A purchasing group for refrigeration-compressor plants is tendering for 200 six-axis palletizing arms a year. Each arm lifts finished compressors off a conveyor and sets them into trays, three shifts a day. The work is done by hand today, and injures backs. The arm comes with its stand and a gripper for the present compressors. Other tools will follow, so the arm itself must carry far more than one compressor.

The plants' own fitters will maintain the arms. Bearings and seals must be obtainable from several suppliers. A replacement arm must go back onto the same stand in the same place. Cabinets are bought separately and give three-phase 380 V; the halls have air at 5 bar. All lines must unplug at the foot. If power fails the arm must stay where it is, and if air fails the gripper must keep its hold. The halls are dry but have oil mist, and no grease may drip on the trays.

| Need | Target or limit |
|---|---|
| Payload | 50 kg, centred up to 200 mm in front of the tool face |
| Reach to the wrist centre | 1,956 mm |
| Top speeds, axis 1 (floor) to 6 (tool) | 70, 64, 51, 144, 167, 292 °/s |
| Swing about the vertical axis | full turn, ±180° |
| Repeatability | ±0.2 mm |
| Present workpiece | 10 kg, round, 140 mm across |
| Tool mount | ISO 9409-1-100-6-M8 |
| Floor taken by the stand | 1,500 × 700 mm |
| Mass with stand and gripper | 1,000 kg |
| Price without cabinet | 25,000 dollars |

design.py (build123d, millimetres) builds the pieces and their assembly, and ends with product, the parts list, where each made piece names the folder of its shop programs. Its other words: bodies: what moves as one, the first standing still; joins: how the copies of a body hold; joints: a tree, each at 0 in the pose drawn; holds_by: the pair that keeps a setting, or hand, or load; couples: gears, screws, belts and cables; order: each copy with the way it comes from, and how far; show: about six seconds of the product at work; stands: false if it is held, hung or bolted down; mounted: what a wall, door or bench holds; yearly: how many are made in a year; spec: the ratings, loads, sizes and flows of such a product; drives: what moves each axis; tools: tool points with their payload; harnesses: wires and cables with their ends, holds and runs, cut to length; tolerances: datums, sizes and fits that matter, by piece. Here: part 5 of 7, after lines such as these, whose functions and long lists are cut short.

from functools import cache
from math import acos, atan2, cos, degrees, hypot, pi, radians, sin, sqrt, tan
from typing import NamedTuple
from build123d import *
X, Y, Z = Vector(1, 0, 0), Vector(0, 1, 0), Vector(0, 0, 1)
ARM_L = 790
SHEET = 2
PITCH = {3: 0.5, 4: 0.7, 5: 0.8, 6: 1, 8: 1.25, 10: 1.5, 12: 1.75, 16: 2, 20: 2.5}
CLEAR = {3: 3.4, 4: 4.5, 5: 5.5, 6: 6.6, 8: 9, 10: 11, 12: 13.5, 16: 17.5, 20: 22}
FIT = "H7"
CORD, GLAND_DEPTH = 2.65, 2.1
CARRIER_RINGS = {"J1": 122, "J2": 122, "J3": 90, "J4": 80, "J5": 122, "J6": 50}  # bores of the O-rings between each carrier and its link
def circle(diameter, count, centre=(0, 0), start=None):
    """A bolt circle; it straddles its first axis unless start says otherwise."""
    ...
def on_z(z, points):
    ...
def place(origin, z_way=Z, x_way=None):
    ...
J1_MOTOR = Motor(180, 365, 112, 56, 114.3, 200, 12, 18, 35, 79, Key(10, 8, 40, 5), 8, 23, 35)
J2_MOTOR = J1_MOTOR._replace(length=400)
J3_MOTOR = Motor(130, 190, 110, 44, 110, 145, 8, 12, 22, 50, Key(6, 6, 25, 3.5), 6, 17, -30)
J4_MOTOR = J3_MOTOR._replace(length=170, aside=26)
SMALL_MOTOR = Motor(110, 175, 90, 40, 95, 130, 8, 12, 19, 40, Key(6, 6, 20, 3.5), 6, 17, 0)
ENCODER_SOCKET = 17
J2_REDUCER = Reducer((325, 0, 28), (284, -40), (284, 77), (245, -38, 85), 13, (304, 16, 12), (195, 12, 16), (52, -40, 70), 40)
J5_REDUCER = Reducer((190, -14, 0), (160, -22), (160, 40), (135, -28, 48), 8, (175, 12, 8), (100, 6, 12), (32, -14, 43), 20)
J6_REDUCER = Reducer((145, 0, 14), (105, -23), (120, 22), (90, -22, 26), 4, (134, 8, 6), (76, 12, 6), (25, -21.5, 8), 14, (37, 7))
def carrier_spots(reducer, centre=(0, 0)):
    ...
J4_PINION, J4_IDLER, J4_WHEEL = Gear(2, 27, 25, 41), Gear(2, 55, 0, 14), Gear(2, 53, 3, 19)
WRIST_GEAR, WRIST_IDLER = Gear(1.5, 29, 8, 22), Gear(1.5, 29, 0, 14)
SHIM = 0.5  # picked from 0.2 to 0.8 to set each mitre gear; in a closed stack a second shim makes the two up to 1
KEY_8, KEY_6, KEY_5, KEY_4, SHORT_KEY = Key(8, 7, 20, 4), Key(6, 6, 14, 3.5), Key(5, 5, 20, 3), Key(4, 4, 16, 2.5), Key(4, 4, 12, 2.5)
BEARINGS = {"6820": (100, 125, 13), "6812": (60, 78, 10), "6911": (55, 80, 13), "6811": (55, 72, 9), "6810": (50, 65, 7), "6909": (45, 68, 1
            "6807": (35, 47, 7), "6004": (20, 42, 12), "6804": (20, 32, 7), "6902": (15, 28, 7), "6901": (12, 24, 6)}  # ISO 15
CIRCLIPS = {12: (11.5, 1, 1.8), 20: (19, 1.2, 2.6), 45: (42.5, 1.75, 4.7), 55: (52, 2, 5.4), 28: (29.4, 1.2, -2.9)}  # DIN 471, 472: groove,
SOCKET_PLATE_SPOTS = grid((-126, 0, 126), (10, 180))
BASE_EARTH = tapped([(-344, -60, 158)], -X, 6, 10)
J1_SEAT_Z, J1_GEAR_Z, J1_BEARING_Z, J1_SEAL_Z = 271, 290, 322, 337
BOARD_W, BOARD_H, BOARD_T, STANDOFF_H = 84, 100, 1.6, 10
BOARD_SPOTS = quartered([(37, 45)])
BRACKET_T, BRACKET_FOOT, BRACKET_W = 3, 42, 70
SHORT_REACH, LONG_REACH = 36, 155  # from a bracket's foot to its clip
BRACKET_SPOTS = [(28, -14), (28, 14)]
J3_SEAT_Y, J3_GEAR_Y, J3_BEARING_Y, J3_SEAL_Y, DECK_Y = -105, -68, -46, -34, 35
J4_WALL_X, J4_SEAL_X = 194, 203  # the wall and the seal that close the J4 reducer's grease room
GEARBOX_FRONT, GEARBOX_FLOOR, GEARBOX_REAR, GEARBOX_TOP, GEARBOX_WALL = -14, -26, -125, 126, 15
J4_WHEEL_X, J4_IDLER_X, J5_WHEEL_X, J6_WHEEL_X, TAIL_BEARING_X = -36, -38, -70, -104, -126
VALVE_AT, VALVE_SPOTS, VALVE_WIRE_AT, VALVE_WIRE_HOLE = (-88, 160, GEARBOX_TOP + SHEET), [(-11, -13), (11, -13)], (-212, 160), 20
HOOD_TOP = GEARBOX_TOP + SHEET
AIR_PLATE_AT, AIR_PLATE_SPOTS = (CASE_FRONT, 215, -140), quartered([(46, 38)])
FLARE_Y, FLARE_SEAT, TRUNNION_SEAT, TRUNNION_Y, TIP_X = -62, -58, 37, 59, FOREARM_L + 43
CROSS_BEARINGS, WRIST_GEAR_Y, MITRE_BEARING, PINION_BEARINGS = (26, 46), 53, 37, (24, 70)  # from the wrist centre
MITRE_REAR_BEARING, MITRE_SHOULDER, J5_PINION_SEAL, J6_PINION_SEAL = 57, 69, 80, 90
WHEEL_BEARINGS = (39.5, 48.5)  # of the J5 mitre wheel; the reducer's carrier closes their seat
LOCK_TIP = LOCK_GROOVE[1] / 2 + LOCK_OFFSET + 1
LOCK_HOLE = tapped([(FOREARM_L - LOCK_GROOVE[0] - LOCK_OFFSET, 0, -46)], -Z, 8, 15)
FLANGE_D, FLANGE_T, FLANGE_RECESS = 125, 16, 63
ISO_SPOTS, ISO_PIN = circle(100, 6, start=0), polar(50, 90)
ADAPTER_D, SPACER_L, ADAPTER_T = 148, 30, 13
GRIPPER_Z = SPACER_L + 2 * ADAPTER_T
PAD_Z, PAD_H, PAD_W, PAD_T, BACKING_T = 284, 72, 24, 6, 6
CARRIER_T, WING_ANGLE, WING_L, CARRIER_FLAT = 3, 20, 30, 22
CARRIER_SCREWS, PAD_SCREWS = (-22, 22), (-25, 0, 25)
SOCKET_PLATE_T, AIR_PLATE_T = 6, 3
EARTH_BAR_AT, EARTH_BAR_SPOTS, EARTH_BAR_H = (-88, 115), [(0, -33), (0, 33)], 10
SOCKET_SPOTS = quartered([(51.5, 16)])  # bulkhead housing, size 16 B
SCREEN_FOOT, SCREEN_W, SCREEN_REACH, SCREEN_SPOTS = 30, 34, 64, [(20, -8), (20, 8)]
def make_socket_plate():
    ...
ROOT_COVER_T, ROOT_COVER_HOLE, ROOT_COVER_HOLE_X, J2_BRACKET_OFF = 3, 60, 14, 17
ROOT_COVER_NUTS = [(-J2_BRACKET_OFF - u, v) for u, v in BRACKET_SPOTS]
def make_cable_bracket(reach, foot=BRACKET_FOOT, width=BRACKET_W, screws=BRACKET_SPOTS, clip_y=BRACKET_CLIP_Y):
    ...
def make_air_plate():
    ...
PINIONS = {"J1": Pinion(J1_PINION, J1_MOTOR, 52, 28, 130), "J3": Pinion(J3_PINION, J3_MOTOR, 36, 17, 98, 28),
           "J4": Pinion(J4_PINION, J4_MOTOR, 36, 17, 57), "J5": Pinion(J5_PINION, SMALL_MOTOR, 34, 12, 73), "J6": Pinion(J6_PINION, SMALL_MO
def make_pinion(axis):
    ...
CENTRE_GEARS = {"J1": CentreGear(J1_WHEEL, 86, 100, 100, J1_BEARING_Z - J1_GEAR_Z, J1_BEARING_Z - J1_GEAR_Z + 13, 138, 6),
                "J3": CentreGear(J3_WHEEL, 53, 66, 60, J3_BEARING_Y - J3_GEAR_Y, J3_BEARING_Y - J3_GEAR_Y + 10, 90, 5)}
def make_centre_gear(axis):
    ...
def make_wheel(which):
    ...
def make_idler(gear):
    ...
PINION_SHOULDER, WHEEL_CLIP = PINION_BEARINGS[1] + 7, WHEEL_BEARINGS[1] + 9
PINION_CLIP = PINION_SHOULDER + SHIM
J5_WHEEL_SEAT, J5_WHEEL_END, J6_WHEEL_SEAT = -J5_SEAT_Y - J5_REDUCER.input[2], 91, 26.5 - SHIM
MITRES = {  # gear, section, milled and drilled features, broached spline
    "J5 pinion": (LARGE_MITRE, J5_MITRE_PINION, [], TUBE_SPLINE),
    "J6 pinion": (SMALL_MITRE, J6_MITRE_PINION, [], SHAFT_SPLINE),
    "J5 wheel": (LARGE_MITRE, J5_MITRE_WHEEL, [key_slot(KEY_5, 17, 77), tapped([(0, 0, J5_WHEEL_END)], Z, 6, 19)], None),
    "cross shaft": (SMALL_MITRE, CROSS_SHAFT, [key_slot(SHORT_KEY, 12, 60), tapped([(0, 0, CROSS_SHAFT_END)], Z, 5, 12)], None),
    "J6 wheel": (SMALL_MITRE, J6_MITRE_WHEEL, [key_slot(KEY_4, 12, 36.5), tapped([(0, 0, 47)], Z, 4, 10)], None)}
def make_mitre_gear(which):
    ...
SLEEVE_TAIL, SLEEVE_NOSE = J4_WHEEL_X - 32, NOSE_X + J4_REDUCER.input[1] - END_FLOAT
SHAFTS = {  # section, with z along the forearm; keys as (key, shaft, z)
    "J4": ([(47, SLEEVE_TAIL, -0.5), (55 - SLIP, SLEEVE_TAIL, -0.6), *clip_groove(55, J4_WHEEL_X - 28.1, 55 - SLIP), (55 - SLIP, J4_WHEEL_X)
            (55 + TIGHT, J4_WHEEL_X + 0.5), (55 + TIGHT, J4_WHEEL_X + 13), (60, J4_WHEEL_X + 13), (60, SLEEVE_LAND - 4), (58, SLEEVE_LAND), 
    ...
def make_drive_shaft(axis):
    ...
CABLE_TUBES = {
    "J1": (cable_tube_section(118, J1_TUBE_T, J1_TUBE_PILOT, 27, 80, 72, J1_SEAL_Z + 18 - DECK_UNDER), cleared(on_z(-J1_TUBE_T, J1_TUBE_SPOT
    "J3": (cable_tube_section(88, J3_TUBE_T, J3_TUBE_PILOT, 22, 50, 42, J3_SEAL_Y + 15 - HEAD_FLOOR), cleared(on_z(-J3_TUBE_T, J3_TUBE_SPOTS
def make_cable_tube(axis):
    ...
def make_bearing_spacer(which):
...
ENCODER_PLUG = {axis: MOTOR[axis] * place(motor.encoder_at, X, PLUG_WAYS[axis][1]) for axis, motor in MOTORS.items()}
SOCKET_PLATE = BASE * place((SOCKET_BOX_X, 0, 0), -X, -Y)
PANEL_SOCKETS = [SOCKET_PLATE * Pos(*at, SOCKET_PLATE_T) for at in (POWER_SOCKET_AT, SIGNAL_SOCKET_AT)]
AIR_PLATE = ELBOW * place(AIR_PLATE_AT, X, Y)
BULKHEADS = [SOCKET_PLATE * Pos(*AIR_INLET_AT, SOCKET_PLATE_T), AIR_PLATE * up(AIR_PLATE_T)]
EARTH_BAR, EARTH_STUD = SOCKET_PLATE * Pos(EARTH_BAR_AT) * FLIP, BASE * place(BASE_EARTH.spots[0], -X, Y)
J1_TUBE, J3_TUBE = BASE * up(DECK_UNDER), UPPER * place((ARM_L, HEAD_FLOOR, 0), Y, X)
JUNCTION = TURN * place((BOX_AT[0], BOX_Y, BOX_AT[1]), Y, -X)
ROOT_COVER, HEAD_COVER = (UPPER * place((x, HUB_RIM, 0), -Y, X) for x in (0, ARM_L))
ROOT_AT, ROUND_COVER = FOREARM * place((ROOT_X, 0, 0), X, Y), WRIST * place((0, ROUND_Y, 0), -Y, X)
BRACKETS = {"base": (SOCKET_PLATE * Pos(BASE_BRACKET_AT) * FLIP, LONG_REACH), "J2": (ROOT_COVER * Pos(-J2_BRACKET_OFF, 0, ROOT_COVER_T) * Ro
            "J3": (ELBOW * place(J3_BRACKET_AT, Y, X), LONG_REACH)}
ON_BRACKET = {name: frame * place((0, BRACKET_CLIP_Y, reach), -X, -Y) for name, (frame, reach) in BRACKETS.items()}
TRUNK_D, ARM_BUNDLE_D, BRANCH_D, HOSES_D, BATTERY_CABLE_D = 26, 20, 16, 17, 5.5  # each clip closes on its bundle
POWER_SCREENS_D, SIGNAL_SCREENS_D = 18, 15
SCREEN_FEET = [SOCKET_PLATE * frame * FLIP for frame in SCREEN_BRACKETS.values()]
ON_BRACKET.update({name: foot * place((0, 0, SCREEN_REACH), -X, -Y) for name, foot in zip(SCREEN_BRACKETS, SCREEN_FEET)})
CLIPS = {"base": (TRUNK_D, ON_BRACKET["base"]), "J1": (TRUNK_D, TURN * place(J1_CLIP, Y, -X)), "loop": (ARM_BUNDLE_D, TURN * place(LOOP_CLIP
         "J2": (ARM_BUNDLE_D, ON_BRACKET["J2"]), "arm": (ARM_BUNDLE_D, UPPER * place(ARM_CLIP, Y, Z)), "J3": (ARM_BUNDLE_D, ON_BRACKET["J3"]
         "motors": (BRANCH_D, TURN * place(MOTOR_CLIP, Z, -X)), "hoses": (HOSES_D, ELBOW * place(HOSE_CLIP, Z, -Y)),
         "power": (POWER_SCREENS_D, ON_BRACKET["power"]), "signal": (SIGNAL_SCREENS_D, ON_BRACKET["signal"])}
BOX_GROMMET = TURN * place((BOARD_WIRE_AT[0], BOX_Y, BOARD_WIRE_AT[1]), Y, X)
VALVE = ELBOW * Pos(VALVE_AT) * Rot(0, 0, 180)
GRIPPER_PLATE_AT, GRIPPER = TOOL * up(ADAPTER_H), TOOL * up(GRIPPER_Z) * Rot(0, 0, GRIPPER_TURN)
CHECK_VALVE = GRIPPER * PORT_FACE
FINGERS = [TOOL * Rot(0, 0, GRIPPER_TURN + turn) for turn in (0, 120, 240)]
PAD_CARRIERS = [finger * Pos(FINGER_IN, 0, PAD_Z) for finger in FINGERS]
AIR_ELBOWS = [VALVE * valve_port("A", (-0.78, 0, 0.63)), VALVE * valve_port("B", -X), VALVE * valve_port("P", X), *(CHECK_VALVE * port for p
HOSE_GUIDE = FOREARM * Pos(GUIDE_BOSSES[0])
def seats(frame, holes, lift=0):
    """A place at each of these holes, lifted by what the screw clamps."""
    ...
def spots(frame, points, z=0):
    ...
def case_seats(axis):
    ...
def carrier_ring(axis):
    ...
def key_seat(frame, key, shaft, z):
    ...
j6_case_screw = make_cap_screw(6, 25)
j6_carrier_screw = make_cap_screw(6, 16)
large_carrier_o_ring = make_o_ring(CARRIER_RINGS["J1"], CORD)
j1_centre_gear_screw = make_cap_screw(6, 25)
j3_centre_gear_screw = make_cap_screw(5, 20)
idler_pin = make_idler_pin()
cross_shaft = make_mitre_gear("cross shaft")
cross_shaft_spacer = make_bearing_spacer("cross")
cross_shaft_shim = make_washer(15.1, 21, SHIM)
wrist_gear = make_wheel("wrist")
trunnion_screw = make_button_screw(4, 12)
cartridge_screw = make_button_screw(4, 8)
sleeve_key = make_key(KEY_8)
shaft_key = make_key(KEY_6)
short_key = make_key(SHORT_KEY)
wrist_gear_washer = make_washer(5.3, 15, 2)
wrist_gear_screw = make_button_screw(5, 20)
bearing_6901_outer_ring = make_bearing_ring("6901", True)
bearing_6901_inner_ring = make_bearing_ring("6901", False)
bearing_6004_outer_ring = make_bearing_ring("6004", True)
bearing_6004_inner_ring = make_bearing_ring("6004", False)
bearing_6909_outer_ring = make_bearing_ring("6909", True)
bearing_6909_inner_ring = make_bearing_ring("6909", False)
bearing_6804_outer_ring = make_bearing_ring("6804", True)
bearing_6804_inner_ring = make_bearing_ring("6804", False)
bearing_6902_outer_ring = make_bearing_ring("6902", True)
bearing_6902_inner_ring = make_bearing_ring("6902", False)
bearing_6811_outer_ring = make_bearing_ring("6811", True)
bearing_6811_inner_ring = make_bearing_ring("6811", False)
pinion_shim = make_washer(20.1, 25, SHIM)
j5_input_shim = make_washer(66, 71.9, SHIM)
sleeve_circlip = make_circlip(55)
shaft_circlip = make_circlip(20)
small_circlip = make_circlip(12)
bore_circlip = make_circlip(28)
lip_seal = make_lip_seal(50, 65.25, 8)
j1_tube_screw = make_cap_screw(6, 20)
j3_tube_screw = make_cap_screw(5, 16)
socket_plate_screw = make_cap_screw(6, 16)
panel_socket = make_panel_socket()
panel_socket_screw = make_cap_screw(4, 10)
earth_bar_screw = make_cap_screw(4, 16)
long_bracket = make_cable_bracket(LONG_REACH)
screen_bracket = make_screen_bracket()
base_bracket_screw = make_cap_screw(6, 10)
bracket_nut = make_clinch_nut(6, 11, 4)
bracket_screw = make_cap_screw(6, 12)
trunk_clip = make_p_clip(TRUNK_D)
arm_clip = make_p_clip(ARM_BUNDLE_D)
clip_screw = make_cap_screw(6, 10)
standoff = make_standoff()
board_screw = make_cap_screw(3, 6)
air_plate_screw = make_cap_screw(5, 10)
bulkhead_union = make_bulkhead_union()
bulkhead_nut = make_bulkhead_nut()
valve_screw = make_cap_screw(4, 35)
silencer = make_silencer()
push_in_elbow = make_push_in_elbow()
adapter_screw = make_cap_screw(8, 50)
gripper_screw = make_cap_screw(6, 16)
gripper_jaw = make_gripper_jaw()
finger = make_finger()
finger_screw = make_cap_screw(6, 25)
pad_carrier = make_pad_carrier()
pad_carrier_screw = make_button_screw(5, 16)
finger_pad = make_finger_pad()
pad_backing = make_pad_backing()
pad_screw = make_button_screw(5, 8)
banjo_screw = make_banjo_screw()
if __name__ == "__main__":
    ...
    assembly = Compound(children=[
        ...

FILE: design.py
        CASE["J6"] * make_keyed_input(J6_REDUCER, CLEAR[4], KEY_4, 12, -22, 0),  # J6 reducer input-1
        CASE["J6"] * up(reducer_ring(J6_REDUCER)[1]) * make_o_ring(101, 2),  # J6 case O-ring-1
        *[at * j6_case_screw for at in case_seats("J6")],  # J6 case screw
        *[at * j6_carrier_screw for at in seats(TOOL * up(-FLANGE_T), FLANGE_HOLES[0])],  # J6 carrier screw
        *[at * large_carrier_o_ring for at in map(carrier_ring, ("J1", "J2", "J5"))],  # Large carrier O-ring
        carrier_ring("J3") * make_o_ring(CARRIER_RINGS["J3"], CORD),  # J3 carrier O-ring-1
        carrier_ring("J4") * make_o_ring(CARRIER_RINGS["J4"], CORD),  # J4 carrier O-ring-1
        carrier_ring("J6") * make_o_ring(CARRIER_RINGS["J6"], CORD),  # J6 carrier O-ring-1

        ROTOR["J1"] * make_pinion("J1"),  # J1 pinion-1
        ROTOR["J1"] * up(PINIONS["J1"].seat) * make_cap_screw(8, 75),  # J1 pinion screw-1
        ROTOR["J3"] * make_pinion("J3"),  # J3 pinion-1
        ROTOR["J3"] * up(PINIONS["J3"].seat) * make_cap_screw(6, 60),  # J3 pinion screw-1
        ROTOR["J4"] * make_pinion("J4"),  # J4 pinion-1
        ROTOR["J4"] * up(PINIONS["J4"].seat) * make_cap_screw(6, 20),  # J4 pinion screw-1
        ROTOR["J5"] * make_pinion("J5"),  # J5 pinion-1
        ROTOR["J5"] * up(PINIONS["J5"].seat) * make_cap_screw(6, 45),  # J5 pinion screw-1
        ROTOR["J6"] * make_pinion("J6"),  # J6 pinion-1
        ROTOR["J6"] * up(PINIONS["J6"].seat) * make_cap_screw(6, 20),  # J6 pinion screw-1
        CASE["J2"] * up(J2_REDUCER.input[2]) * make_cap_screw(8, 80),  # J2 input screw-1
        J1_GEAR * make_centre_gear("J1"),  # J1 centre gear-1
        *[at * j1_centre_gear_screw for at in seats(J1_GEAR, CENTRE_GEARS["J1"].holes)],  # J1 centre gear screw
        J3_GEAR * make_centre_gear("J3"),  # J3 centre gear-1
        *[at * j3_centre_gear_screw for at in seats(J3_GEAR, CENTRE_GEARS["J3"].holes)],  # J3 centre gear screw
        SLEEVE * make_drive_shaft("J4"),  # J4 sleeve-1
        J4_GEAR * make_wheel("J4"),  # J4 wheel-1
        J4_IDLER_GEAR * make_idler(J4_IDLER),  # J4 idler-1
        J4_PIN * idler_pin,  # Idler pin-1
        WRIST_PIN * idler_pin,  # Idler pin-2
        J5_GEAR * make_wheel("J5"),  # J5 wheel-1
        TUBE_SHAFT * make_drive_shaft("J5"),  # Tube shaft-1
        TUBE_MITRE * make_mitre_gear("J5 pinion"),  # J5 mitre pinion-1
        J5_MITRE * make_mitre_gear("J5 wheel"),  # J5 mitre wheel-1
        CASE["J5"] * up(J5_REDUCER.input[1]) * FLIP * make_cap_screw(6, 45),  # J5 input screw-1
        J6_GEAR * make_wheel("J6"),  # J6 wheel-1
        INNER_SHAFT * make_drive_shaft("J6"),  # Inner shaft-1
        SHAFT_MITRE * make_mitre_gear("J6 pinion"),  # J6 mitre pinion-1
        INNER_CROSS * cross_shaft,  # Cross shaft-1
        OUTER_CROSS * cross_shaft,  # Cross shaft-2
        INNER_CROSS * up(WRIST_GEAR_Y) * wrist_gear,  # Wrist gear-1
        OUTER_CROSS * up(WRIST_GEAR_Y) * wrist_gear,  # Wrist gear-2
        WRIST_IDLER_GEAR * make_idler(WRIST_IDLER),  # Wrist idler-1
        J6_MITRE * make_mitre_gear("J6 wheel"),  # J6 mitre wheel-1
        CASE["J6"] * up(J6_REDUCER.input[2]) * make_cap_screw(4, 16),  # J6 input screw-1
        TRUNNION_AT * make_trunnion(),  # Trunnion-1
        *[at * trunnion_screw for at in seats(TRUNNION_AT, TRUNNION_HOLES)],  # Trunnion screw
        CARTRIDGE_AT * make_bearing_cartridge(),  # Bearing cartridge-1
        *[at * cartridge_screw for at in seats(CARTRIDGE_AT, CARTRIDGE_HOLES)],  # Cartridge screw
        *[key_seat(SLEEVE, *key) * sleeve_key for key in SHAFTS["J4"][1]],  # Sleeve key

        key_seat(TUBE_SHAFT, *SHAFTS["J5"][1][0]) * shaft_key,  # Shaft key-1
        key_seat(INNER_SHAFT, *SHAFTS["J6"][1][0]) * shaft_key,  # Shaft key-2
        INNER_CROSS * Pos(MITRES["cross shaft"][2][0].at) * short_key,  # Short key-1
        OUTER_CROSS * Pos(MITRES["cross shaft"][2][0].at) * short_key,  # Short key-2
        J5_MITRE * Pos(MITRES["J5 wheel"][2][0].at) * make_key(KEY_5),  # Mitre key-1
        J6_MITRE * Pos(MITRES["J6 wheel"][2][0].at) * make_key(KEY_4),  # Wrist key-1
        *[at * up(WRIST_GEAR_Y + WRIST_GEAR.end) * wrist_gear_washer for at in (INNER_CROSS, OUTER_CROSS)],  # Wrist gear washer
        *[at * up(WRIST_GEAR_Y + WRIST_GEAR.end + 2) * wrist_gear_screw for at in (INNER_CROSS, OUTER_CROSS)],  # Wrist gear screw

        TURN * up(J1_BEARING_Z) * make_bearing_ring("6820", True),  # Bearing 6820 outer ring-1
        TURN * up(J1_BEARING_Z) * make_bearing_ring("6820", False),  # Bearing 6820 inner ring-1
        J3_GEAR * up(J3_BEARING_Y - J3_GEAR_Y) * make_bearing_ring("6812", True),  # Bearing 6812 outer ring-1
        J3_GEAR * up(J3_BEARING_Y - J3_GEAR_Y) * make_bearing_ring("6812", False),  # Bearing 6812 inner ring-1
        SLEEVE * up(J4_WHEEL_X) * make_bearing_ring("6911", True),  # Bearing 6911 outer ring-1
        SLEEVE * up(J4_WHEEL_X) * make_bearing_ring("6911", False),  # Bearing 6911 inner ring-1
        SLEEVE * up(SLEEVE_TAIL) * make_bearing_ring("6807", True),  # Bearing 6807 outer ring-1
        SLEEVE * up(SLEEVE_TAIL) * make_bearing_ring("6807", False),  # Bearing 6807 inner ring-1
        J4_IDLER_GEAR * bearing_6901_outer_ring,  # Bearing 6901 outer ring-1
        J4_IDLER_GEAR * up(8) * bearing_6901_outer_ring,  # Bearing 6901 outer ring-2
        WRIST_IDLER_GEAR * bearing_6901_outer_ring,  # Bearing 6901 outer ring-3
        WRIST_IDLER_GEAR * up(8) * bearing_6901_outer_ring,  # Bearing 6901 outer ring-4
        J4_IDLER_GEAR * bearing_6901_inner_ring,  # Bearing 6901 inner ring-1
        J4_IDLER_GEAR * up(8) * bearing_6901_inner_ring,  # Bearing 6901 inner ring-2
        WRIST_IDLER_GEAR * bearing_6901_inner_ring,  # Bearing 6901 inner ring-3
        WRIST_IDLER_GEAR * up(8) * bearing_6901_inner_ring,  # Bearing 6901 inner ring-4
        SLEEVE * up(J6_WHEEL_X) * bearing_6004_outer_ring,  # Bearing 6004 outer ring-1
        SLEEVE * up(TAIL_BEARING_X) * FLIP * bearing_6004_outer_ring,  # Bearing 6004 outer ring-2
        SLEEVE * up(J6_WHEEL_X) * bearing_6004_inner_ring,  # Bearing 6004 inner ring-1
        SLEEVE * up(TAIL_BEARING_X) * FLIP * bearing_6004_inner_ring,  # Bearing 6004 inner ring-2
        TUBE_MITRE * up(MITRE_BEARING) * bearing_6909_outer_ring,  # Bearing 6909 outer ring-1
        TUBE_MITRE * up(MITRE_REAR_BEARING) * bearing_6909_outer_ring,  # Bearing 6909 outer ring-2
        TUBE_MITRE * up(MITRE_BEARING) * bearing_6909_inner_ring,  # Bearing 6909 inner ring-1
        TUBE_MITRE * up(MITRE_REAR_BEARING) * bearing_6909_inner_ring,  # Bearing 6909 inner ring-2
        TUBE_MITRE * up(PINION_BEARINGS[0]) * bearing_6804_outer_ring,  # Bearing 6804 outer ring-1
        TUBE_MITRE * up(PINION_BEARINGS[1]) * bearing_6804_outer_ring,  # Bearing 6804 outer ring-2
        TUBE_MITRE * up(PINION_BEARINGS[0]) * bearing_6804_inner_ring,  # Bearing 6804 inner ring-1
        TUBE_MITRE * up(PINION_BEARINGS[1]) * bearing_6804_inner_ring,  # Bearing 6804 inner ring-2
        TRUNNION_AT * up(CROSS_BEARINGS[0]) * bearing_6902_outer_ring,  # Bearing 6902 outer ring-1
        TRUNNION_AT * up(CROSS_BEARINGS[1]) * bearing_6902_outer_ring,  # Bearing 6902 outer ring-2
        CARTRIDGE_AT * up(CROSS_BEARINGS[0]) * bearing_6902_outer_ring,  # Bearing 6902 outer ring-3
        CARTRIDGE_AT * up(CROSS_BEARINGS[1]) * bearing_6902_outer_ring,  # Bearing 6902 outer ring-4
        TRUNNION_AT * up(CROSS_BEARINGS[0]) * bearing_6902_inner_ring,  # Bearing 6902 inner ring-1
        TRUNNION_AT * up(CROSS_BEARINGS[1]) * bearing_6902_inner_ring,  # Bearing 6902 inner ring-2
        CARTRIDGE_AT * up(CROSS_BEARINGS[0]) * bearing_6902_inner_ring,  # Bearing 6902 inner ring-3
        CARTRIDGE_AT * up(CROSS_BEARINGS[1]) * bearing_6902_inner_ring,  # Bearing 6902 inner ring-4
        TRUNNION_AT * up(TRUNNION_Y) * FLIP * make_bearing_ring("6810", True),  # Bearing 6810 outer ring-1
        TRUNNION_AT * up(TRUNNION_Y) * FLIP * make_bearing_ring("6810", False),  # Bearing 6810 inner ring-1
        *[at * cross_shaft_spacer for at in (INNER_CROSS, OUTER_CROSS)],  # Cross shaft spacer
        SHAFT_MITRE * make_bearing_spacer("pinion"),  # Pinion spacer-1
        *[J5_MITRE * up(z) * bearing_6811_outer_ring for z in WHEEL_BEARINGS],  # Bearing 6811 outer ring
        *[J5_MITRE * up(z) * bearing_6811_inner_ring for z in WHEEL_BEARINGS],  # Bearing 6811 inner ring
        TUBE_MITRE * make_bearing_spacer("mitre"),  # Mitre spacer-1
        TUBE_MITRE * make_bearing_spacer("lock"),  # Lock ring-1
        FOREARM * place((LOCK_HOLE.spots[0][0], 0, -LOCK_TIP), -Z) * make_cone_screw(8, 12, 2),  # Lock screw-1
        TUBE_MITRE * up(MITRE_SHOULDER) * make_washer(58, 67.9, SHIM),  # Mitre shim-1
        *[SHAFT_MITRE * up(z) * pinion_shim for z in (PINION_BEARINGS[0] - SHIM, PINION_SHOULDER)],  # Pinion shim
        *[at * up(CROSS_BEARINGS[0] - SHIM) * cross_shaft_shim for at in (INNER_CROSS, OUTER_CROSS)],  # Cross shaft shim
        *[J5_MITRE * up(z) * j5_input_shim for z in (WHEEL_BEARINGS[0] - SHIM, WHEEL_CLIP)],  # J5 input shim
        J6_MITRE * up(J6_WHEEL_SEAT) * make_washer(12, 18, SHIM),  # J6 input shim-1
        SLEEVE * up(J4_WHEEL_X - 28.05) * sleeve_circlip,  # Sleeve circlip-1
        J5_MITRE * up(WHEEL_CLIP + 0.05) * sleeve_circlip,  # Sleeve circlip-2
        TUBE_MITRE * up(MITRE_SHOULDER + 0.05) * make_circlip(45),  # Mitre circlip-1
        SHAFT_MITRE * up(PINION_CLIP + 0.05) * shaft_circlip,  # Shaft circlip-1
        INNER_SHAFT * up(J5_WHEEL_X - 21.95) * shaft_circlip,  # Shaft circlip-2
        J4_PIN * up(16.05) * small_circlip,  # Small circlip-1
        WRIST_PIN * up(16.05) * small_circlip,  # Small circlip-2
        TRUNNION_AT * up(WRIST_GEAR_Y + 0.05) * bore_circlip,  # Bore circlip-1
        CARTRIDGE_AT * up(WRIST_GEAR_Y + 0.05) * bore_circlip,  # Bore circlip-2
        TURN * up(J1_SEAL_Z + 10) * FLIP * make_lip_seal(80, 100.25, 10),  # J1 tube seal-1
        J3_GEAR * up(J3_SEAL_Y + 8 - J3_GEAR_Y) * FLIP * lip_seal,  # Lip seal-1
        TRUNNION_AT * up(TRUNNION_Y - 15) * lip_seal,  # Lip seal-2
        ROOT_AT * up(ROOT_WEB - 1) * FLIP * make_lip_seal(38, 52.25, 7),  # Root seal-1
        SLEEVE * up(J4_SEAL_X) * make_lip_seal(58, 72.25, 8),  # Sleeve seal-1
        SLEEVE * up(J4_WHEEL_X + 24) * FLIP * make_lip_seal(60, 75.25, 8),  # Gearbox seal-1
        TUBE_MITRE * up(J5_PINION_SEAL) * FLIP * make_lip_seal(45, 62.25, 7),  # J5 pinion seal-1
        TUBE_MITRE * up(J6_PINION_SEAL) * FLIP * make_lip_seal(20, 30.25, 7),  # J6 pinion seal-1

        J1_TUBE * make_cable_tube("J1"),  # J1 cable tube-1
        J1_TUBE * up(11.8) * make_o_ring(80, 2.65),  # J1 tube O-ring-1
        *[at * j1_tube_screw for at in seats(J1_TUBE, CABLE_TUBES["J1"][1])],  # J1 tube screw
        J3_TUBE * make_cable_tube("J3"),  # J3 cable tube-1
        J3_TUBE * up(11.8) * make_o_ring(50, 2.65),  # J3 tube O-ring-1
        *[at * j3_tube_screw for at in seats(J3_TUBE, CABLE_TUBES["J3"][1])],  # J3 tube screw
        SOCKET_PLATE * make_socket_plate(),  # Socket plate-1
        *[at * socket_plate_screw for at in spots(SOCKET_PLATE, SOCKET_PLATE_SPOTS, SOCKET_PLATE_T)],  # Socket plate screw
        *[at * panel_socket for at in PANEL_SOCKETS],  # Panel socket
        *[at * panel_socket_screw for at in spots(PANEL_SOCKETS[0], SOCKET_SPOTS, 4) + spots(PANEL_SOCKETS[1], SOCKET_SPOTS, 4)],  # Panel socket screw
        EARTH_BAR * make_earth_bar(),  # Earth bar-1
        *[at * earth_bar_screw for at in spots(EARTH_BAR, EARTH_BAR_SPOTS, EARTH_BAR_H)],  # Earth bar screw
        EARTH_STUD * make_washer(6.4, 11, 0.7),  # Earth lock washer-1
        EARTH_STUD * up(0.7) * make_cap_screw(6, 8),  # Earth screw-1
        BRACKETS["J2"][0] * make_cable_bracket(SHORT_REACH),  # Cable bracket-1
        BRACKETS["base"][0] * long_bracket,  # Long bracket-1
        BRACKETS["J3"][0] * long_bracket,  # Long bracket-2
        *[at * screen_bracket for at in SCREEN_FEET],  # Screen bracket
        *[at * FLIP * up(BRACKET_T) * bracket_nut for at in ON_BRACKET.values()],  # Bracket nut
        *[at * FLIP * bracket_nut for at in spots(ROOT_COVER, ROOT_COVER_NUTS)],  # Bracket nut
        *[at * base_bracket_screw for at in spots(BRACKETS["base"][0], BRACKET_SPOTS, BRACKET_T)],  # Base bracket screw
        *[at * base_bracket_screw for foot in SCREEN_FEET for at in spots(foot, SCREEN_SPOTS, BRACKET_T)],  # Base bracket screw
        *[at * bracket_screw for name in ("J2", "J3") for at in spots(BRACKETS[name][0], BRACKET_SPOTS, BRACKET_T)],  # Bracket screw
        CLIPS["base"][1] * trunk_clip,  # Trunk clip-1
        CLIPS["J1"][1] * trunk_clip,  # Trunk clip-2
        CLIPS["loop"][1] * arm_clip,  # Arm clip-1
        CLIPS["J2"][1] * arm_clip,  # Arm clip-2
        CLIPS["arm"][1] * arm_clip,  # Arm clip-3
        CLIPS["J3"][1] * arm_clip,  # Arm clip-4
        CLIPS["motors"][1] * make_p_clip(BRANCH_D),  # Branch clip-1
        CLIPS["hoses"][1] * make_p_clip(HOSES_D),  # Hose clip-1
        CLIPS["power"][1] * make_p_clip(POWER_SCREENS_D),  # Power screen clamp-1
        CLIPS["signal"][1] * make_p_clip(SIGNAL_SCREENS_D),  # Signal screen clamp-1
        *[frame * up(CLIP_LEGS) * clip_screw for _, frame in CLIPS.values()],  # Clip screw
        JUNCTION * up(STANDOFF_H) * make_battery_board(),  # Battery board-1
        *[at * standoff for at in spots(JUNCTION, BOARD_SPOTS)],  # Standoff
        *[at * board_screw for at in spots(JUNCTION, BOARD_SPOTS, STANDOFF_H + BOARD_T)],  # Board screw

        AIR_PLATE * make_air_plate(),  # Air plate-1
        *[at * air_plate_screw for at in spots(AIR_PLATE, AIR_PLATE_SPOTS, AIR_PLATE_T)],  # Air plate screw
        *[at * bulkhead_union for at in BULKHEADS],  # Bulkhead union
        *[at * up(-plate - 4) * bulkhead_nut for at, plate in zip(BULKHEADS, (SOCKET_PLATE_T, AIR_PLATE_T))],  # Bulkhead nut
        VALVE * make_solenoid_valve(),  # Solenoid valve-1
        *[at * valve_screw for at in spots(VALVE, VALVE_SPOTS, VALVE_H)],  # Valve screw
        *[VALVE * valve_port(name) * silencer for name in "RS"],  # Silencer
        *[at * push_in_elbow for at in AIR_ELBOWS],  # Push-in elbow
        ELBOW * Pos(*VALVE_WIRE_AT, GEARBOX_TOP) * make_grommet(VALVE_WIRE_HOLE, 14, SHEET),  # Hood grommet-1
        ROOT_COVER * Pos(ROOT_COVER_HOLE_X, 0) * make_grommet(ROOT_COVER_HOLE, 56, ROOT_COVER_T),  # Shoulder grommet-1
        HOSE_GUIDE * make_hose_guide(),  # Hose guide-1

        TOOL * make_gripper_spacer(),  # Gripper spacer-1
        TOOL * up(SPACER_L) * make_gripper_adapter(),  # Gripper adapter-1
        TOOL * Pos(*ISO_PIN, -8) * make_diamond_pin(8, 50, 8, 50),  # Flange dowel-1
        *[at * adapter_screw for at in seats(TOOL * up(SPACER_L), ADAPTER_HOLES[0])],  # Adapter screw
        GRIPPER_PLATE_AT * make_gripper_plate(),  # Gripper plate-1
        *[at * gripper_screw for at in seats(GRIPPER_PLATE_AT, GRIPPER_PLATE_HOLES[0]) + seats(GRIPPER_PLATE_AT, GRIPPER_PLATE_HOLES[1])],  # Gripper screw
        GRIPPER * make_gripper_body(),  # Gripper body-1
        CHECK_VALVE * make_check_valve(),  # Check valve-1
        *[at * banjo_screw for at in spots(CHECK_VALVE, PORT_SPOTS, CHECK_H)],  # Banjo screw
        *[at * up(GRIPPER_Z) * gripper_jaw for at in FINGERS],  # Gripper jaw
        *[at * finger for at in FINGERS],  # Finger
        *[at * finger_screw for frame in FINGERS for at in seats(frame, FINGER_HOLES[0])],  # Finger screw
        *[at * pad_carrier for at in PAD_CARRIERS],  # Pad carrier
        *[at * pad_carrier_screw for frame in FINGERS for at in seats(frame, FINGER_HOLES[1], CARRIER_T)],  # Pad carrier screw
        *[frame * wing * up(-CARRIER_T - BACKING_T) * pad_backing for frame in PAD_CARRIERS for wing in WINGS],  # Pad backing
        *[frame * wing * up(-CARRIER_T - BACKING_T - PAD_T) * finger_pad for frame in PAD_CARRIERS for wing in WINGS],  # Finger pad
        *[frame * wing * Pos(u, 0) * pad_screw for frame in PAD_CARRIERS for wing in WINGS for u in PAD_SCREWS],  # Pad screw
    ])


# ---------------------------------------------------------------- parts list
ORANGE, BLACK, BLACKENED, AMBER = "#e07f2a paint", "#26272a paint", "blackened steel", "#c9752b rubber"
LOCKED = "blackened steel, thread lock patch DIN 267-27"
S235, DC01, C45, GEAR_STEEL = "mild steel S235", "steel DC01", "steel C45", "case-hardening steel 16MnCr5"
S355, TOUGH_STEEL = "structural steel S355", "alloy steel 42CrMo4"
DUCTILE, A356, ALUMINIUM = "ductile iron", "aluminium A356", "aluminium 6061-T6"  # elbow housing, forearm and wrist body leave the foundry in temper T6
AIR_GRIPPER = "three-jaw pneumatic gripper cylinder, bore 80, 10 mm a jaw, 400 N a jaw at 5 bar"
BULKHEAD = "push-in bulkhead union, 8 mm tube, M16 x 1, 10 bar"
MOTOR_PARTS, REDUCER_PARTS = ("frame", "stator", "brake", "encoder", "rotor"), ("case", "bearing", "seal", "carrier", "input")
BRAKES = {J1_MOTOR: 50, J2_MOTOR: 70, J3_MOTOR: 20, J4_MOTOR: 12, SMALL_MOTOR: 12}  # N m: at least three times what each has to hold
SERVOS = {  # kW, N m, A; grams of its parts
    J1_MOTOR: (4.5, 21.5, 9.5, (7000, 9800, 3000, 150, 7500)), J2_MOTOR: (5.5, 27, 12, (7600, 11200, 3300, 150, 8300)),
    J3_MOTOR: (2.3, 15, 7, (3900, 2700, 1400, 150, 2700)), J4_MOTOR: (1.3, 6, 4, (3400, 2200, 1200, 150, 2300)), SMALL_MOTOR: (1.2, 6, 4, (2500, 1600, 900, 150, 1600))}
RATINGS = {  # ratio, rated N m; grams of its parts
    "J1": (35.6, 3136, (24000, 4500, 300, 41500, 4200)), "J2": (171, 3136, (14500, 1500, 110, 25000, 1400)), "J3": (36.75, 1176, (6400, 500, 40, 10800, 1200)),
    "J4": (36.57, 490, (4800, 320, 25, 6600, 630)), "J5": (57, 412, (3000, 300, 25, 5300, 330)), "J6": (41, 167, (1350, 50, 4, 1960, 100, 22))}
BEARING_GRAMS = {"6820": 310, "6812": 105, "6911": 185, "6811": 83, "6810": 52, "6909": 130, "6807": 30, "6804": 18}
SEALED = ("6807",)  # it parts the grease of the gearbox from that of the J4 reducer
COUNT = {"Column wall": 4, "Floor anchor": 6, "Locating screw": 2, "Foot washer": 8, "Foot bolt": 8, "Forearm screw": 12, "Stop buffer": 2,
         "Grease plug": 13, "Gallery plug": 5, "Junction box screw": 4, "Hatch screw": 4, "Hub cover screw": 12, "Lid screw": 10, "Motor case screw": 3, "Hood screw": 4,
         "Hood nut": 2, "Rear cap screw": 4, "Side cover screw": 6, "Round cover screw": 8, "Gear cover screw": 6, "Wrist motor frame": 2,
         "Wrist motor stator": 2, "Wrist motor brake": 2, "Wrist motor encoder": 2, "Wrist motor rotor": 2, "Main motor screw": 8, "J3 motor screw": 4,
         "Gearbox motor screw": 12, "Main motor O-ring": 2, "Elbow motor O-ring": 2, "Wrist motor O-ring": 2, "Large power plug": 2, "Small power plug": 4,
         "Encoder plug": 6, "J1 reducer bearing": 2, "J1 case screw": 16, "J1 carrier screw": 12, "J2 reducer bearing": 2, "J2 case screw": 16,
         "J2 carrier screw": 12, "J3 reducer bearing": 2, "J3 case screw": 12, "J3 carrier screw": 12, "J4 reducer bearing": 2, "J4 case screw": 12,
         "J4 carrier screw": 8, "J5 reducer bearing": 2, "J5 case screw": 12, "J5 carrier screw": 6, "J6 reducer bearing": 2, "J6 case screw": 8,
         "J6 carrier screw": 12, "Large carrier O-ring": 3, "J1 centre gear screw": 6, "J3 centre gear screw": 6, "Idler pin": 2, "Cross shaft": 2,
         "Wrist gear": 2, "Trunnion screw": 4, "Cartridge screw": 2, "Sleeve key": 2, "Shaft key": 2, "Short key": 2, "Wrist gear washer": 2,
         "Wrist gear screw": 2, "Bearing 6901 outer ring": 4, "Bearing 6901 inner ring": 4, "Bearing 6004 outer ring": 2, "Bearing 6004 inner ring": 2,
         "Bearing 6909 outer ring": 2, "Bearing 6909 inner ring": 2, "Bearing 6804 outer ring": 2, "Bearing 6804 inner ring": 2,
         "Bearing 6902 outer ring": 4, "Bearing 6902 inner ring": 4, "Shaft circlip": 2, "Small circlip": 2, "Bore circlip": 2, "Lip seal": 2,
         "J1 tube screw": 4, "J3 tube screw": 4, "Socket plate screw": 6, "Panel socket": 2, "Panel socket screw": 8, "Earth bar screw": 2,
         "Long bracket": 2, "Bracket nut": 7, "Bracket screw": 4, "Trunk clip": 2, "Arm clip": 4, "Clip screw": 10, "Standoff": 4,
         "Board screw": 4, "Air plate screw": 4, "Bulkhead union": 2, "Bulkhead nut": 2, "Valve screw": 2, "Silencer": 2, "Push-in elbow": 5,
         "Adapter screw": 6, "Gripper screw": 9, "Gripper jaw": 3, "Finger": 3, "Finger screw": 6, "Pad carrier": 3, "Pad carrier screw": 6,
         "Finger pad": 6, "Pad backing": 6, "Pad screw": 18, "Banjo screw": 2, "Forearm washer": 12, "Clocking pin": 3, "Dog buffer": 2,
         "Dog cover screw": 8, "Cross shaft spacer": 2, "Cross shaft shim": 2, "Base bracket screw": 6, "Stop pin": 2, "Pinion shim": 2, "J5 input shim": 2,
         "Sleeve circlip": 2, "Bearing 6811 outer ring": 2, "Bearing 6811 inner ring": 2, "J6 reducer input bearing": 2, "Screen bracket": 2}


def copies(*names):
    """All copies of a piece ("Pin"), one of them ("Pin-2"), or a run of them ("Pin-2..4")."""
    found = []
    for name in names:
        piece, _, numbers = name.rpartition("-")
        first, _, last = numbers.partition("..")
        if not first.isdigit():
            piece, first, last = name, 1, COUNT.get(name, 1)
        found += [name] if name.startswith("@") else [f"{piece}-{k}" for k in range(int(first), int(last or first) + 1)]
    return found


def point(frame, *at):
    return [round(value, 3) for value in (frame * Pos(*at)).position]


def way(frame, direction=Z):
    return [round(value, 6) for value in (frame * Pos(Vector(direction))).position - frame.position]


def made(folder, material, finish):
    return {"folder": folder, "material": material, "finish": finish}


def bought(name, material, finish, grams, *threads):
    return {"bought": name, "material": material, "finish": finish, "grams": grams, **({"threads": list(threads)} if threads else {})}


def male(d, length, pitch=0, frame=Location()):
    return {"male": True, "d": d, "pitch": pitch or PITCH[d], "from": point(frame, 0, 0, 0), "to": point(frame, 0, 0, -length)}


def female(d, at, depth, pitch=0):
    return {**male(d, depth, pitch, Pos(at)), "male": False}


def air_port(frame):
    return {**male(G18, 9, G18_PITCH, frame), "male": False}


def cap_screw(d, length):
    return {"bought": f"ISO4762 M{d}x{length}", "finish": LOCKED}


def strong_screw(d, length):
    """For the joints that carry an axis' torque by friction."""
    return {"bought": f"ISO4762 M{d}x{length} 12.9", "finish": LOCKED}


def shim(bore, outside):
    return bought(f"shim ring {bore} x {outside} x {SHIM}, steel", "steel", "steel", round((outside**2 - bore**2) * SHIM / 160, 1))


def button_screw(d, length):
    return {"bought": f"ISO7380 M{d}x{length}", "finish": LOCKED}


def o_ring(bore, cord):
    return {"bought": f"ORING {bore}x{cord}", "material": "rubber NBR"}


def shaft_seal(shaft, outside, width):
    return bought(f"rotary shaft seal {shaft} x {outside} x {width}, type A, nbr", "rubber NBR", "black rubber", round(outside * width / 25))


def ball_bearing(size, outer):
    if size not in BEARING_GRAMS:
        return {"bought": f"BEARING {size}"}
    sealed = "-2RS" * (size in SEALED)
    return bought("deep groove ball bearing {}, {} x {} x {}".format(size + sealed, *BEARINGS[size]), "bearing steel", "steel",
                  round(BEARING_GRAMS[size] * (0.65 if outer else 0.35)))


def circlip(nominal):
    groove, thickness, width = CIRCLIPS[nominal]
    kind = "shaft circlip DIN 471" if width > 0 else "bore circlip DIN 472"
    return {**bought(f"{kind} {nominal} x {thickness}", "spring steel", BLACKENED, round(groove * thickness * abs(width) / 45, 1)), "flexible": True}


def parallel_key(key):
    return bought(f"feather key {key.width} x {key.height} x {key.length}, round ends, DIN 6885", "steel", "steel", round(key.width * key.height * key.length / 140, 1))


def p_clip(d):
    return bought(f"cushioned steel cable clip for a {d} mm bundle, M6 eye", "steel", "zinc steel", round(0.6 * d))


def screen_clamp(d):
    return bought(f"EMC screen clamp for a {d} mm bundle, bare tinned steel, M6 eye", "steel", "zinc steel", round(0.6 * d))


def angled_plug(thread, contacts, grams):
    return bought(f"angled servo plug M{thread}, {contacts}", "zinc", "#3d443c paint", grams, female(thread, (0, 0, 0), 9, 1))


def servo(motor, part):
    power, torque, amps, grams = SERVOS[motor]
    threads = {"frame": [male(d, 9, 1, place(at, X)) for d, at in ((motor.socket, motor.power_at), (ENCODER_SOCKET, motor.encoder_at))],
               "rotor": [female(motor.tip_screw, (0, 0, motor.shaft_l), 3.4 * motor.tip_screw)]}
    looks = {"frame": ("aluminium", BLACK), "stator": ("steel", "copper"), "encoder": ("aluminium", "grey plastic")}
    return bought(f"AC servo motor, {motor.side} mm frame, {power} kW, {torque} N m, 380 V {amps} A, with oil seal, absolute encoder and 24 V spring brake {BRAKES[motor]} N m",
                  *looks.get(part, ("steel", "steel")), grams[MOTOR_PARTS.index(part)], *threads.get(part, []))

def reducer_part(axis, part):
    reducer, (ratio, torque, grams), threads = REDUCERS[axis], RATINGS[axis], []
    if part == "carrier" and not reducer.flange[1]:
        threads = [female(reducer.carrier_bolts[2], at, carrier_thread(reducer)) for at in on_z(reducer.carrier[2], carrier_spots(reducer))]
    if part == "input" and (wheel := CENTRE_GEARS.get(axis)):
        threads = [female(wheel.screw, at, -2.2 * wheel.screw) for at in on_z(reducer.input[1], circle(wheel.circle, 6))]
    looks = {"case": ("steel", BLACK), "carrier": ("steel", BLACKENED), "seal": ("rubber NBR", "black rubber")}
    if axis == "J5":  # painted with the wrist
        looks.update(case=("steel", ORANGE), carrier=("steel", ORANGE))
    crank = "central crank in two ball bearings, " * bool(reducer.input_race)
    return bought(f"cycloidal reducer {ratio}:1, {torque} N m, {reducer.flange[0]} mm flange, with {crank}main bearings and seal",
                  *looks.get(part, ("steel", "steel")), grams[(*REDUCER_PARTS, "input bearing").index(part)], *threads)


# ---------------------------------------------------------------- wiring
# The cabinet, which is left out, holds the breaker and fuses, the amplifiers, the brake relays, the 24 V supply, the two-channel stop circuit,
# and the air's regulator with its pressure switch. A stop, or air under 4 bar, drops drive power and brakes.
# Rail             Source                                  Reaches
# 380 V, 3-phase   six amplifiers, by the power socket     J2 12 A on 2.5 mm2; J1 9.5 A on 1.5; J3 7 A on 1; J4 to J6 4 A on 0.5; all PTFE, screened
# earth            the power socket's leading contact      the earth bar, and from there the base and every motor
# 24 V, 5 A        six brake relays, by the power socket   the brakes, on a twisted pair of 0.25 mm2 to each motor's plug
# 5 V, 0.9 A       amplifiers, by the signal socket        the encoders, on screened cables with their data pair
# 24 V, 0.13 A     a digital output, by the signal socket  the gripper's valve
# 3.6 V, 0.4 mA    two fused lithium cells on the board    the signal socket by a screened cable, and the turn counters on a third pair of each encoder cable
# air, 5 bar       the union on the socket plate           the valve and both sides of the gripper's piston; without current it grips, without air it holds
# Currents are lasting values; the motors draw three times as much for under a second.
# Every screen is clamped all round in its motor's plug. At the base it lies bare in a clamp 50 behind its socket, on the zinc-plated, earthed socket plate.
# J1 twists the trunk by 180 degrees each way over 520 mm of its axis, 346 a metre, and J3 by 155 over 400, 388 a metre. So it is a loose bundle of thin members:
# the phases of J1 to J3 are screened single cores, and earth and brake wires run by themselves. The thickest cable in J1 is 5.5 and bears 364, in J3 4.8 and 418.
# The clips are closed on the untwisted trunk with J1 on its gauge holes, J2 at 20 degrees, and the elbow's lug at the mark on the upper arm.
def at_end(frame, *at, out=Z):
    return {"at": point(frame, *at), "out": way(frame, out)}


def via(frame, *places):
    return [point(frame, *at) for at in places]


def covered(cover, *run):
    return {"via": list(run), "cover": cover}


def clipped(name, piece):
    d, frame = CLIPS[name]
    return {"by": piece, "at": point(frame, *clip_eye(d)), "along": way(frame, Y)}


def plug_end(frame, motor, plug, thread, axis):
    return {"on": motor, "drawn": plug, "by": f"M{thread} 8", **at_end(frame, *plug_exit(thread), out=X), "keyed": f"coded insert, sleeve {axis}",
            "fitted_in_place": axis not in ("J1", "J2")}  # beyond J3's tube the crimped contacts are clicked into their plugs after threading


def socket_end(number, pins, amps):
    return {"on": "Socket plate-1", "drawn": f"Panel socket-{number}", "by": f"heavy-duty {pins}", "amps": amps, "keyed": "coding pins",
            **at_end(PANEL_SOCKETS[number - 1], 0, 0, SOCKET_BACK, out=-Z)}


def motor_cable(axis):
    """Section of the phases, how many of them share a screen, and that cable's diameter."""
    amps = SERVOS[MOTORS[axis]][2]
    return (2.5, 1, 4.7) if amps > 10 else (1.5, 1, 4.1) if amps > 7 else (1, 1, 3.8) if amps > 4 else (0.5, 3, 4.8)


def motor_wires(number, axis):
    brake = [[f"{axis}_BRAKE{pole}", f"power.{6 * number + pin}", f"{axis} power.{pin}", f"{colour} 0.25 mm2 PTFE flex 600 V", 0.8]
             for pole, pin, colour in (("+", 5, "red"), ("-", 6, "blue"))]
    return [["PE", f"earth.{number + 1}", f"{axis} power.4", f"green-yellow {motor_cable(axis)[0]} mm2 PTFE flex 600 V", 0], *brake]


def encoder_cores(number, axis):
    cores = [(f"{axis}_5V", "red", 0.15), (f"{axis}_0V", "black", 0.15), (f"{axis}_SD+", "white", 0.02), (f"{axis}_SD-", "blue", 0.02),
             (f"BAT{number + 1}", "orange", 0.001), ("GND", "grey", 0.001)]
    return [[net, str(6 * number + pin), str(pin), colour, load] for pin, (net, colour, load) in enumerate(cores, 1)]


def motor_cables(number, axis):
    area, count, across = motor_cable(axis)
    phases = [[f"{axis}_{phase}", str(6 * number + pin), str(pin), colour, SERVOS[MOTORS[axis]][2]]
              for pin, (phase, colour) in enumerate(zip("UVW", ("brown", "black", "grey")), 1)]
    return [*({"kind": f"{count}x{area} screened PTFE torsion robot cable 600 V", "d": across, "from": "power", "to": f"{axis} power", "cores": phases[k:k + count]}
              for k in range(0, 3, count)),
            {"kind": "6x0.14 screened PTFE torsion robot cable", "d": 4.6, "from": "signal", "to": f"{axis} encoder", "cores": encoder_cores(number, axis)}]


def hose(start, end):
    return {"kind": "orange PU hose 8x5.5", "d": 8, "finish": "#ff5a22 plastic", "from": start, "to": end}


def fitting(unit, number):
    return {"on": unit, "drawn": f"Push-in elbow-{number}", "by": "fitting", "fitted_in_place": True, **at_end(AIR_ELBOWS[number - 1], *ELBOW_EXIT, out=X)}


MOTOR_FRAMES = copies("J1 motor frame", "J2 motor frame", "J3 motor frame", "J4 motor frame", "Wrist motor frame")
HOOD_WAY = [(0, 242, -150), (-25, 250, -100), (-110, 215, -90)]
TRUNK = {
    "name": "Trunk", "after": "@socket plate",  # it is made up and tested on the socket plate, and threaded as that goes in; the clips close over it
    "ends": {
        "power": socket_end(1, 40, 16), "signal": socket_end(2, 40, 10),
        "earth": {"on": "Earth bar-1", "by": "ferrule", **at_end(EARTH_BAR, 0, 0, EARTH_BAR_H), "row": way(EARTH_BAR, Y), "pitch": 7},
        "frame": {"on": "Earth screw-1", "by": "ring M6", "after": "Earth screw-1", **at_end(BASE, *BASE_EARTH.spots[0], out=-Z), "row": way(BASE, -X)},
        "air in": {"on": "Bulkhead union-1", "by": "fitting", "after": "Bulkhead union-1", **at_end(BULKHEADS[0], 0, 0, BULKHEAD_IN, out=-Z)},
        "air out": {"on": "Bulkhead union-2", "by": "fitting", **at_end(BULKHEADS[1], 0, 0, BULKHEAD_IN, out=-Z)},
        "battery": {"board": "Battery board-1", "ref": "J1", "fitted_in_place": True},
        "valve": {"on": "Solenoid valve-1", "by": "screw", **at_end(VALVE, *VALVE_LEAD, out=X), "pitch": 2, "fitted_in_place": True},
        **{f"{axis} power": plug_end(POWER_PLUG[axis], frame, plug, MOTORS[axis].socket, axis)
           for axis, frame, plug in zip(MOTORS, MOTOR_FRAMES, copies("Large power plug", "Small power plug"))},
        **{f"{axis} encoder": plug_end(ENCODER_PLUG[axis], frame, plug, ENCODER_SOCKET, axis) for axis, frame, plug in zip(MOTORS, MOTOR_FRAMES, copies("Encoder plug"))}},
    "holds": {
        "base": clipped("base", "Trunk clip-1"), "J1": clipped("J1", "Trunk clip-2"), "motors": clipped("motors", "Branch clip-1"),
        "loop": clipped("loop", "Arm clip-1"), "J2": clipped("J2", "Arm clip-2"), "arm": clipped("arm", "Arm clip-3"), "J3": clipped("J3", "Arm clip-4"),
        "box": {"by": "Box grommet-1", "at": point(BOX_GROMMET, 0, 0, -4), "along": way(BOX_GROMMET)},
        "power screens": clipped("power", "Power screen clamp-1"), "signal screens": clipped("signal", "Signal screen clamp-1"),
        "earths": {"at": point(SOCKET_PLATE, 23, 59, -110), "along": way(SOCKET_PLATE, (0.8, 0, -0.6))}},
    "runs": [
        ["power", 51, "power screens", 54, "earths", 53, "base"], ["signal", 51, "signal screens"], covered("ties", "signal screens", 125, "base"),
        ["air in", 215, "base"], ["earth", 180, *via(SOCKET_PLATE, (-76, 104, -62), (-32, 72, -88)), "earths"],
        ["frame", 255, *via(BASE, (-335, -60, 118), (-310, -45, 140), (-315, 0, 152), (-305, 60, 140)), "earth"],
        covered("sleeve", "base", 800, *via(BASE, (-130, -32, 32), (-60, -12, 26), (-6, 0, 80), (0, 0, 180), (2, 4, 340), (7, 11, 470)), "J1"),
        covered("sleeve", "motors", 535, *via(TURN, (-58, 250, 362), (-80, 275, 440), (-130, 225, 530), (-185, 150, 605)), "J1 power"),
        covered("sleeve", "motors", 640, *via(TURN, (-62, 250, 358), (-90, 275, 440), (-150, 225, 530), (-225, 150, 620), (-235, 120, 730)), "J1 encoder"),
        covered("ties", "J1", 530, *via(TURN, (6, 50, 685), (-10, 112, 620), (-35, 110, 440), (-52, 145, 360)), "motors"),
        covered("sleeve", "motors", 290, *via(TURN, (-20, 270, 385), (70, 285, 428)), "J2 power"),
        covered("sleeve", "motors", 320, *via(TURN, (-45, 280, 375), (30, 350, 435)), "J2 encoder"),
        ["J1", 450, *via(TURN, (0, 45, 675), (-35, 105, 600), (-95, 118, 480), (-150, 130, 432)), "box"],
        ["box", 150, *via(TURN, (-162, 222, 428), (-158, 250, 395)), "battery"],
        covered("braid", "J1", 565, *via(TURN, (-12, 4, 676), (-38, -45, 708), (-50, -114, 660), (-52, -126, 520), (-42, -140, 420)), "loop"),
        covered("braid", "loop", 580, *via(TURN, (-36, -330, 390), (-5, -440, 420), (57, -475, 480), (122, -440, 543)), "J2"),
        covered("ties", "J2", 455, *via(UPPER, (20, -282, 0), (90, -256, 0)), "arm"),
        covered("sleeve", "arm", 860, *via(UPPER, (690, -270, 0), (745, -274, 0), (780, -252, 0), (ARM_L, -215, 0), (ARM_L, 0, 0)), "J3"),
        covered("ties", "J3", 395, *via(ELBOW, (40, 250, -190), (90, 200, -205), (80, 115, -228), (25, 105, -228)), "J3 power"),
        ["J3", 310, *via(ELBOW, (45, 245, -185), (80, 210, -215), (45, 185, -250), (0, 215, -245)), "J3 encoder"],
        ["J3", 170, *via(ELBOW, (35, 245, -165), (75, 225, -145)), "air out"],
        covered("sleeve", "J3", 320, *via(ELBOW, (5, 245, -140), (-5, 205, -95), (0, 150, -65)), "J4 power"),
        ["J3", 310, *via(ELBOW, (5, 245, -140), (5, 235, -90), (45, 200, -66), (95, 175, -62)), "J4 encoder"],
        covered("sleeve", "J3", 455, *via(ELBOW, *HOOD_WAY, (-215, 150, -75)), "J6 power"),
        ["J3", 495, *via(ELBOW, *HOOD_WAY, (-240, 160, -70)), "J6 encoder"],
        covered("sleeve", "J3", 555, *via(ELBOW, *HOOD_WAY, (-195, 130, -90), (-220, 40, -75)), "J5 power"),
        ["J3", 580, *via(ELBOW, *HOOD_WAY, (-210, 130, -95), (-255, 35, -80)), "J5 encoder"],
        ["J3", 570, *via(ELBOW, *HOOD_WAY, (-200, 185, -40), (*VALVE_WIRE_AT, 90), (*VALVE_WIRE_AT, 135)), "valve"]],
    "wires": [["PE", "power.PE", "earth.7", "4 mm2 green-yellow"], ["PE", "earth.8", "frame.1", "4 mm2 green-yellow"],
              *(wire for k, axis in enumerate(MOTORS) for wire in motor_wires(k, axis))],
    "cables": [*(cable for k, axis in enumerate(MOTORS) for cable in motor_cables(k, axis)), hose("air in", "air out"),
               {"kind": "12x0.14 screened PTFE torsion robot cable", "d": BATTERY_CABLE_D, "from": "signal", "to": "battery",
                "cores": [[net, pin, str(2 * k + n), colour, amps] for k, axis in enumerate(MOTORS)
                          for n, (net, pin, _, colour, amps) in enumerate(encoder_cores(k, axis)[4:], 1)]},
               {"kind": "2x0.25 torsion robot cable", "d": 4.2, "from": "signal", "to": "valve",
                "cores": [["RELEASE", "37", "1", "brown", 0.13], ["0V", "38", "2", "blue", 0.13]]}]}
HOSE_WAY = [(-195, 55, -159), (-90, 75, -108), (20, 70, -85), (138, 55, -105), (228, 25, -165), (290, -30, -270), (305, -100, -310), (275, -125, -200)]
GRIPPER_HOSES = {
    "name": "Gripper hoses", "cables": [hose("plate", "P"), hose("A", "open"), hose("B", "shut")],
    "ends": {"plate": {"on": "Bulkhead union-2", "by": "fitting", **at_end(BULKHEADS[1], 0, 0, BULKHEAD_OUT)},
             **{name: fitting("Solenoid valve-1", number) for number, name in enumerate("ABP", 1)},
             "open": fitting("Check valve-1", 4), "shut": fitting("Check valve-1", 5)},
    "holds": {"hood": {"by": "tape", "on": "Motor hood-1", "at": point(ELBOW, -80, 258, HOOD_TOP + 4), "along": way(ELBOW, X)},
              "clip": clipped("hoses", "Hose clip-1"), "fork": {"at": point(CHECK_VALVE, 103, 0, CHECK_H + ELBOW_EXIT[2]), "along": way(CHECK_VALVE, -X)}},
    "runs": [["A", 234, "clip"], ["B", 210, "clip"], ["fork", 100, "open"], ["fork", 100, "shut"],
             ["plate", 530, *via(ELBOW, (210, 205, -122), (258, 170, -47), (258, 115, 60), (205, 45, 145)), "clip"],
             ["clip", 345, *via(ELBOW, (45, 65, 160), (-10, 205, 140)), "hood"], ["hood", 255, *via(ELBOW, (-170, 262, 135), (-200, 228, 137), (-170, 194, 139)), "P"],
             # The loop is as long as the whole range of J4 and J6 needs, about 300 longer than the palletizing job does; its hoses have no splice
             covered("ties", "clip", 1880, *via(HOSE_GUIDE, (-40, 0, GUIDE_H + 4), (30, 2, GUIDE_H - 4)), *via(WRIST, *HOSE_WAY), "fork")]}
HARNESSES = [TRUNK, GRIPPER_HOSES]


# ---------------------------------------------------------------- tolerances
def register(seat, way, d, size=FIT):
    """A pilot or spigot that runs from the middle of a seating face along way."""
    return {"at": list(Vector(seat) + 2 * way), "d": d, "size": size}


def datumed(seat, way, d, across, *others):
    """Datum A is a seating face, which lies outside or inside its pilot by across; datum B is that pilot."""
    skin = Vector(seat) + X * d / 2
    return {"datums": [list(skin + X * across), list(skin + 2 * way)], "features": [register(seat, way, d), *others]}
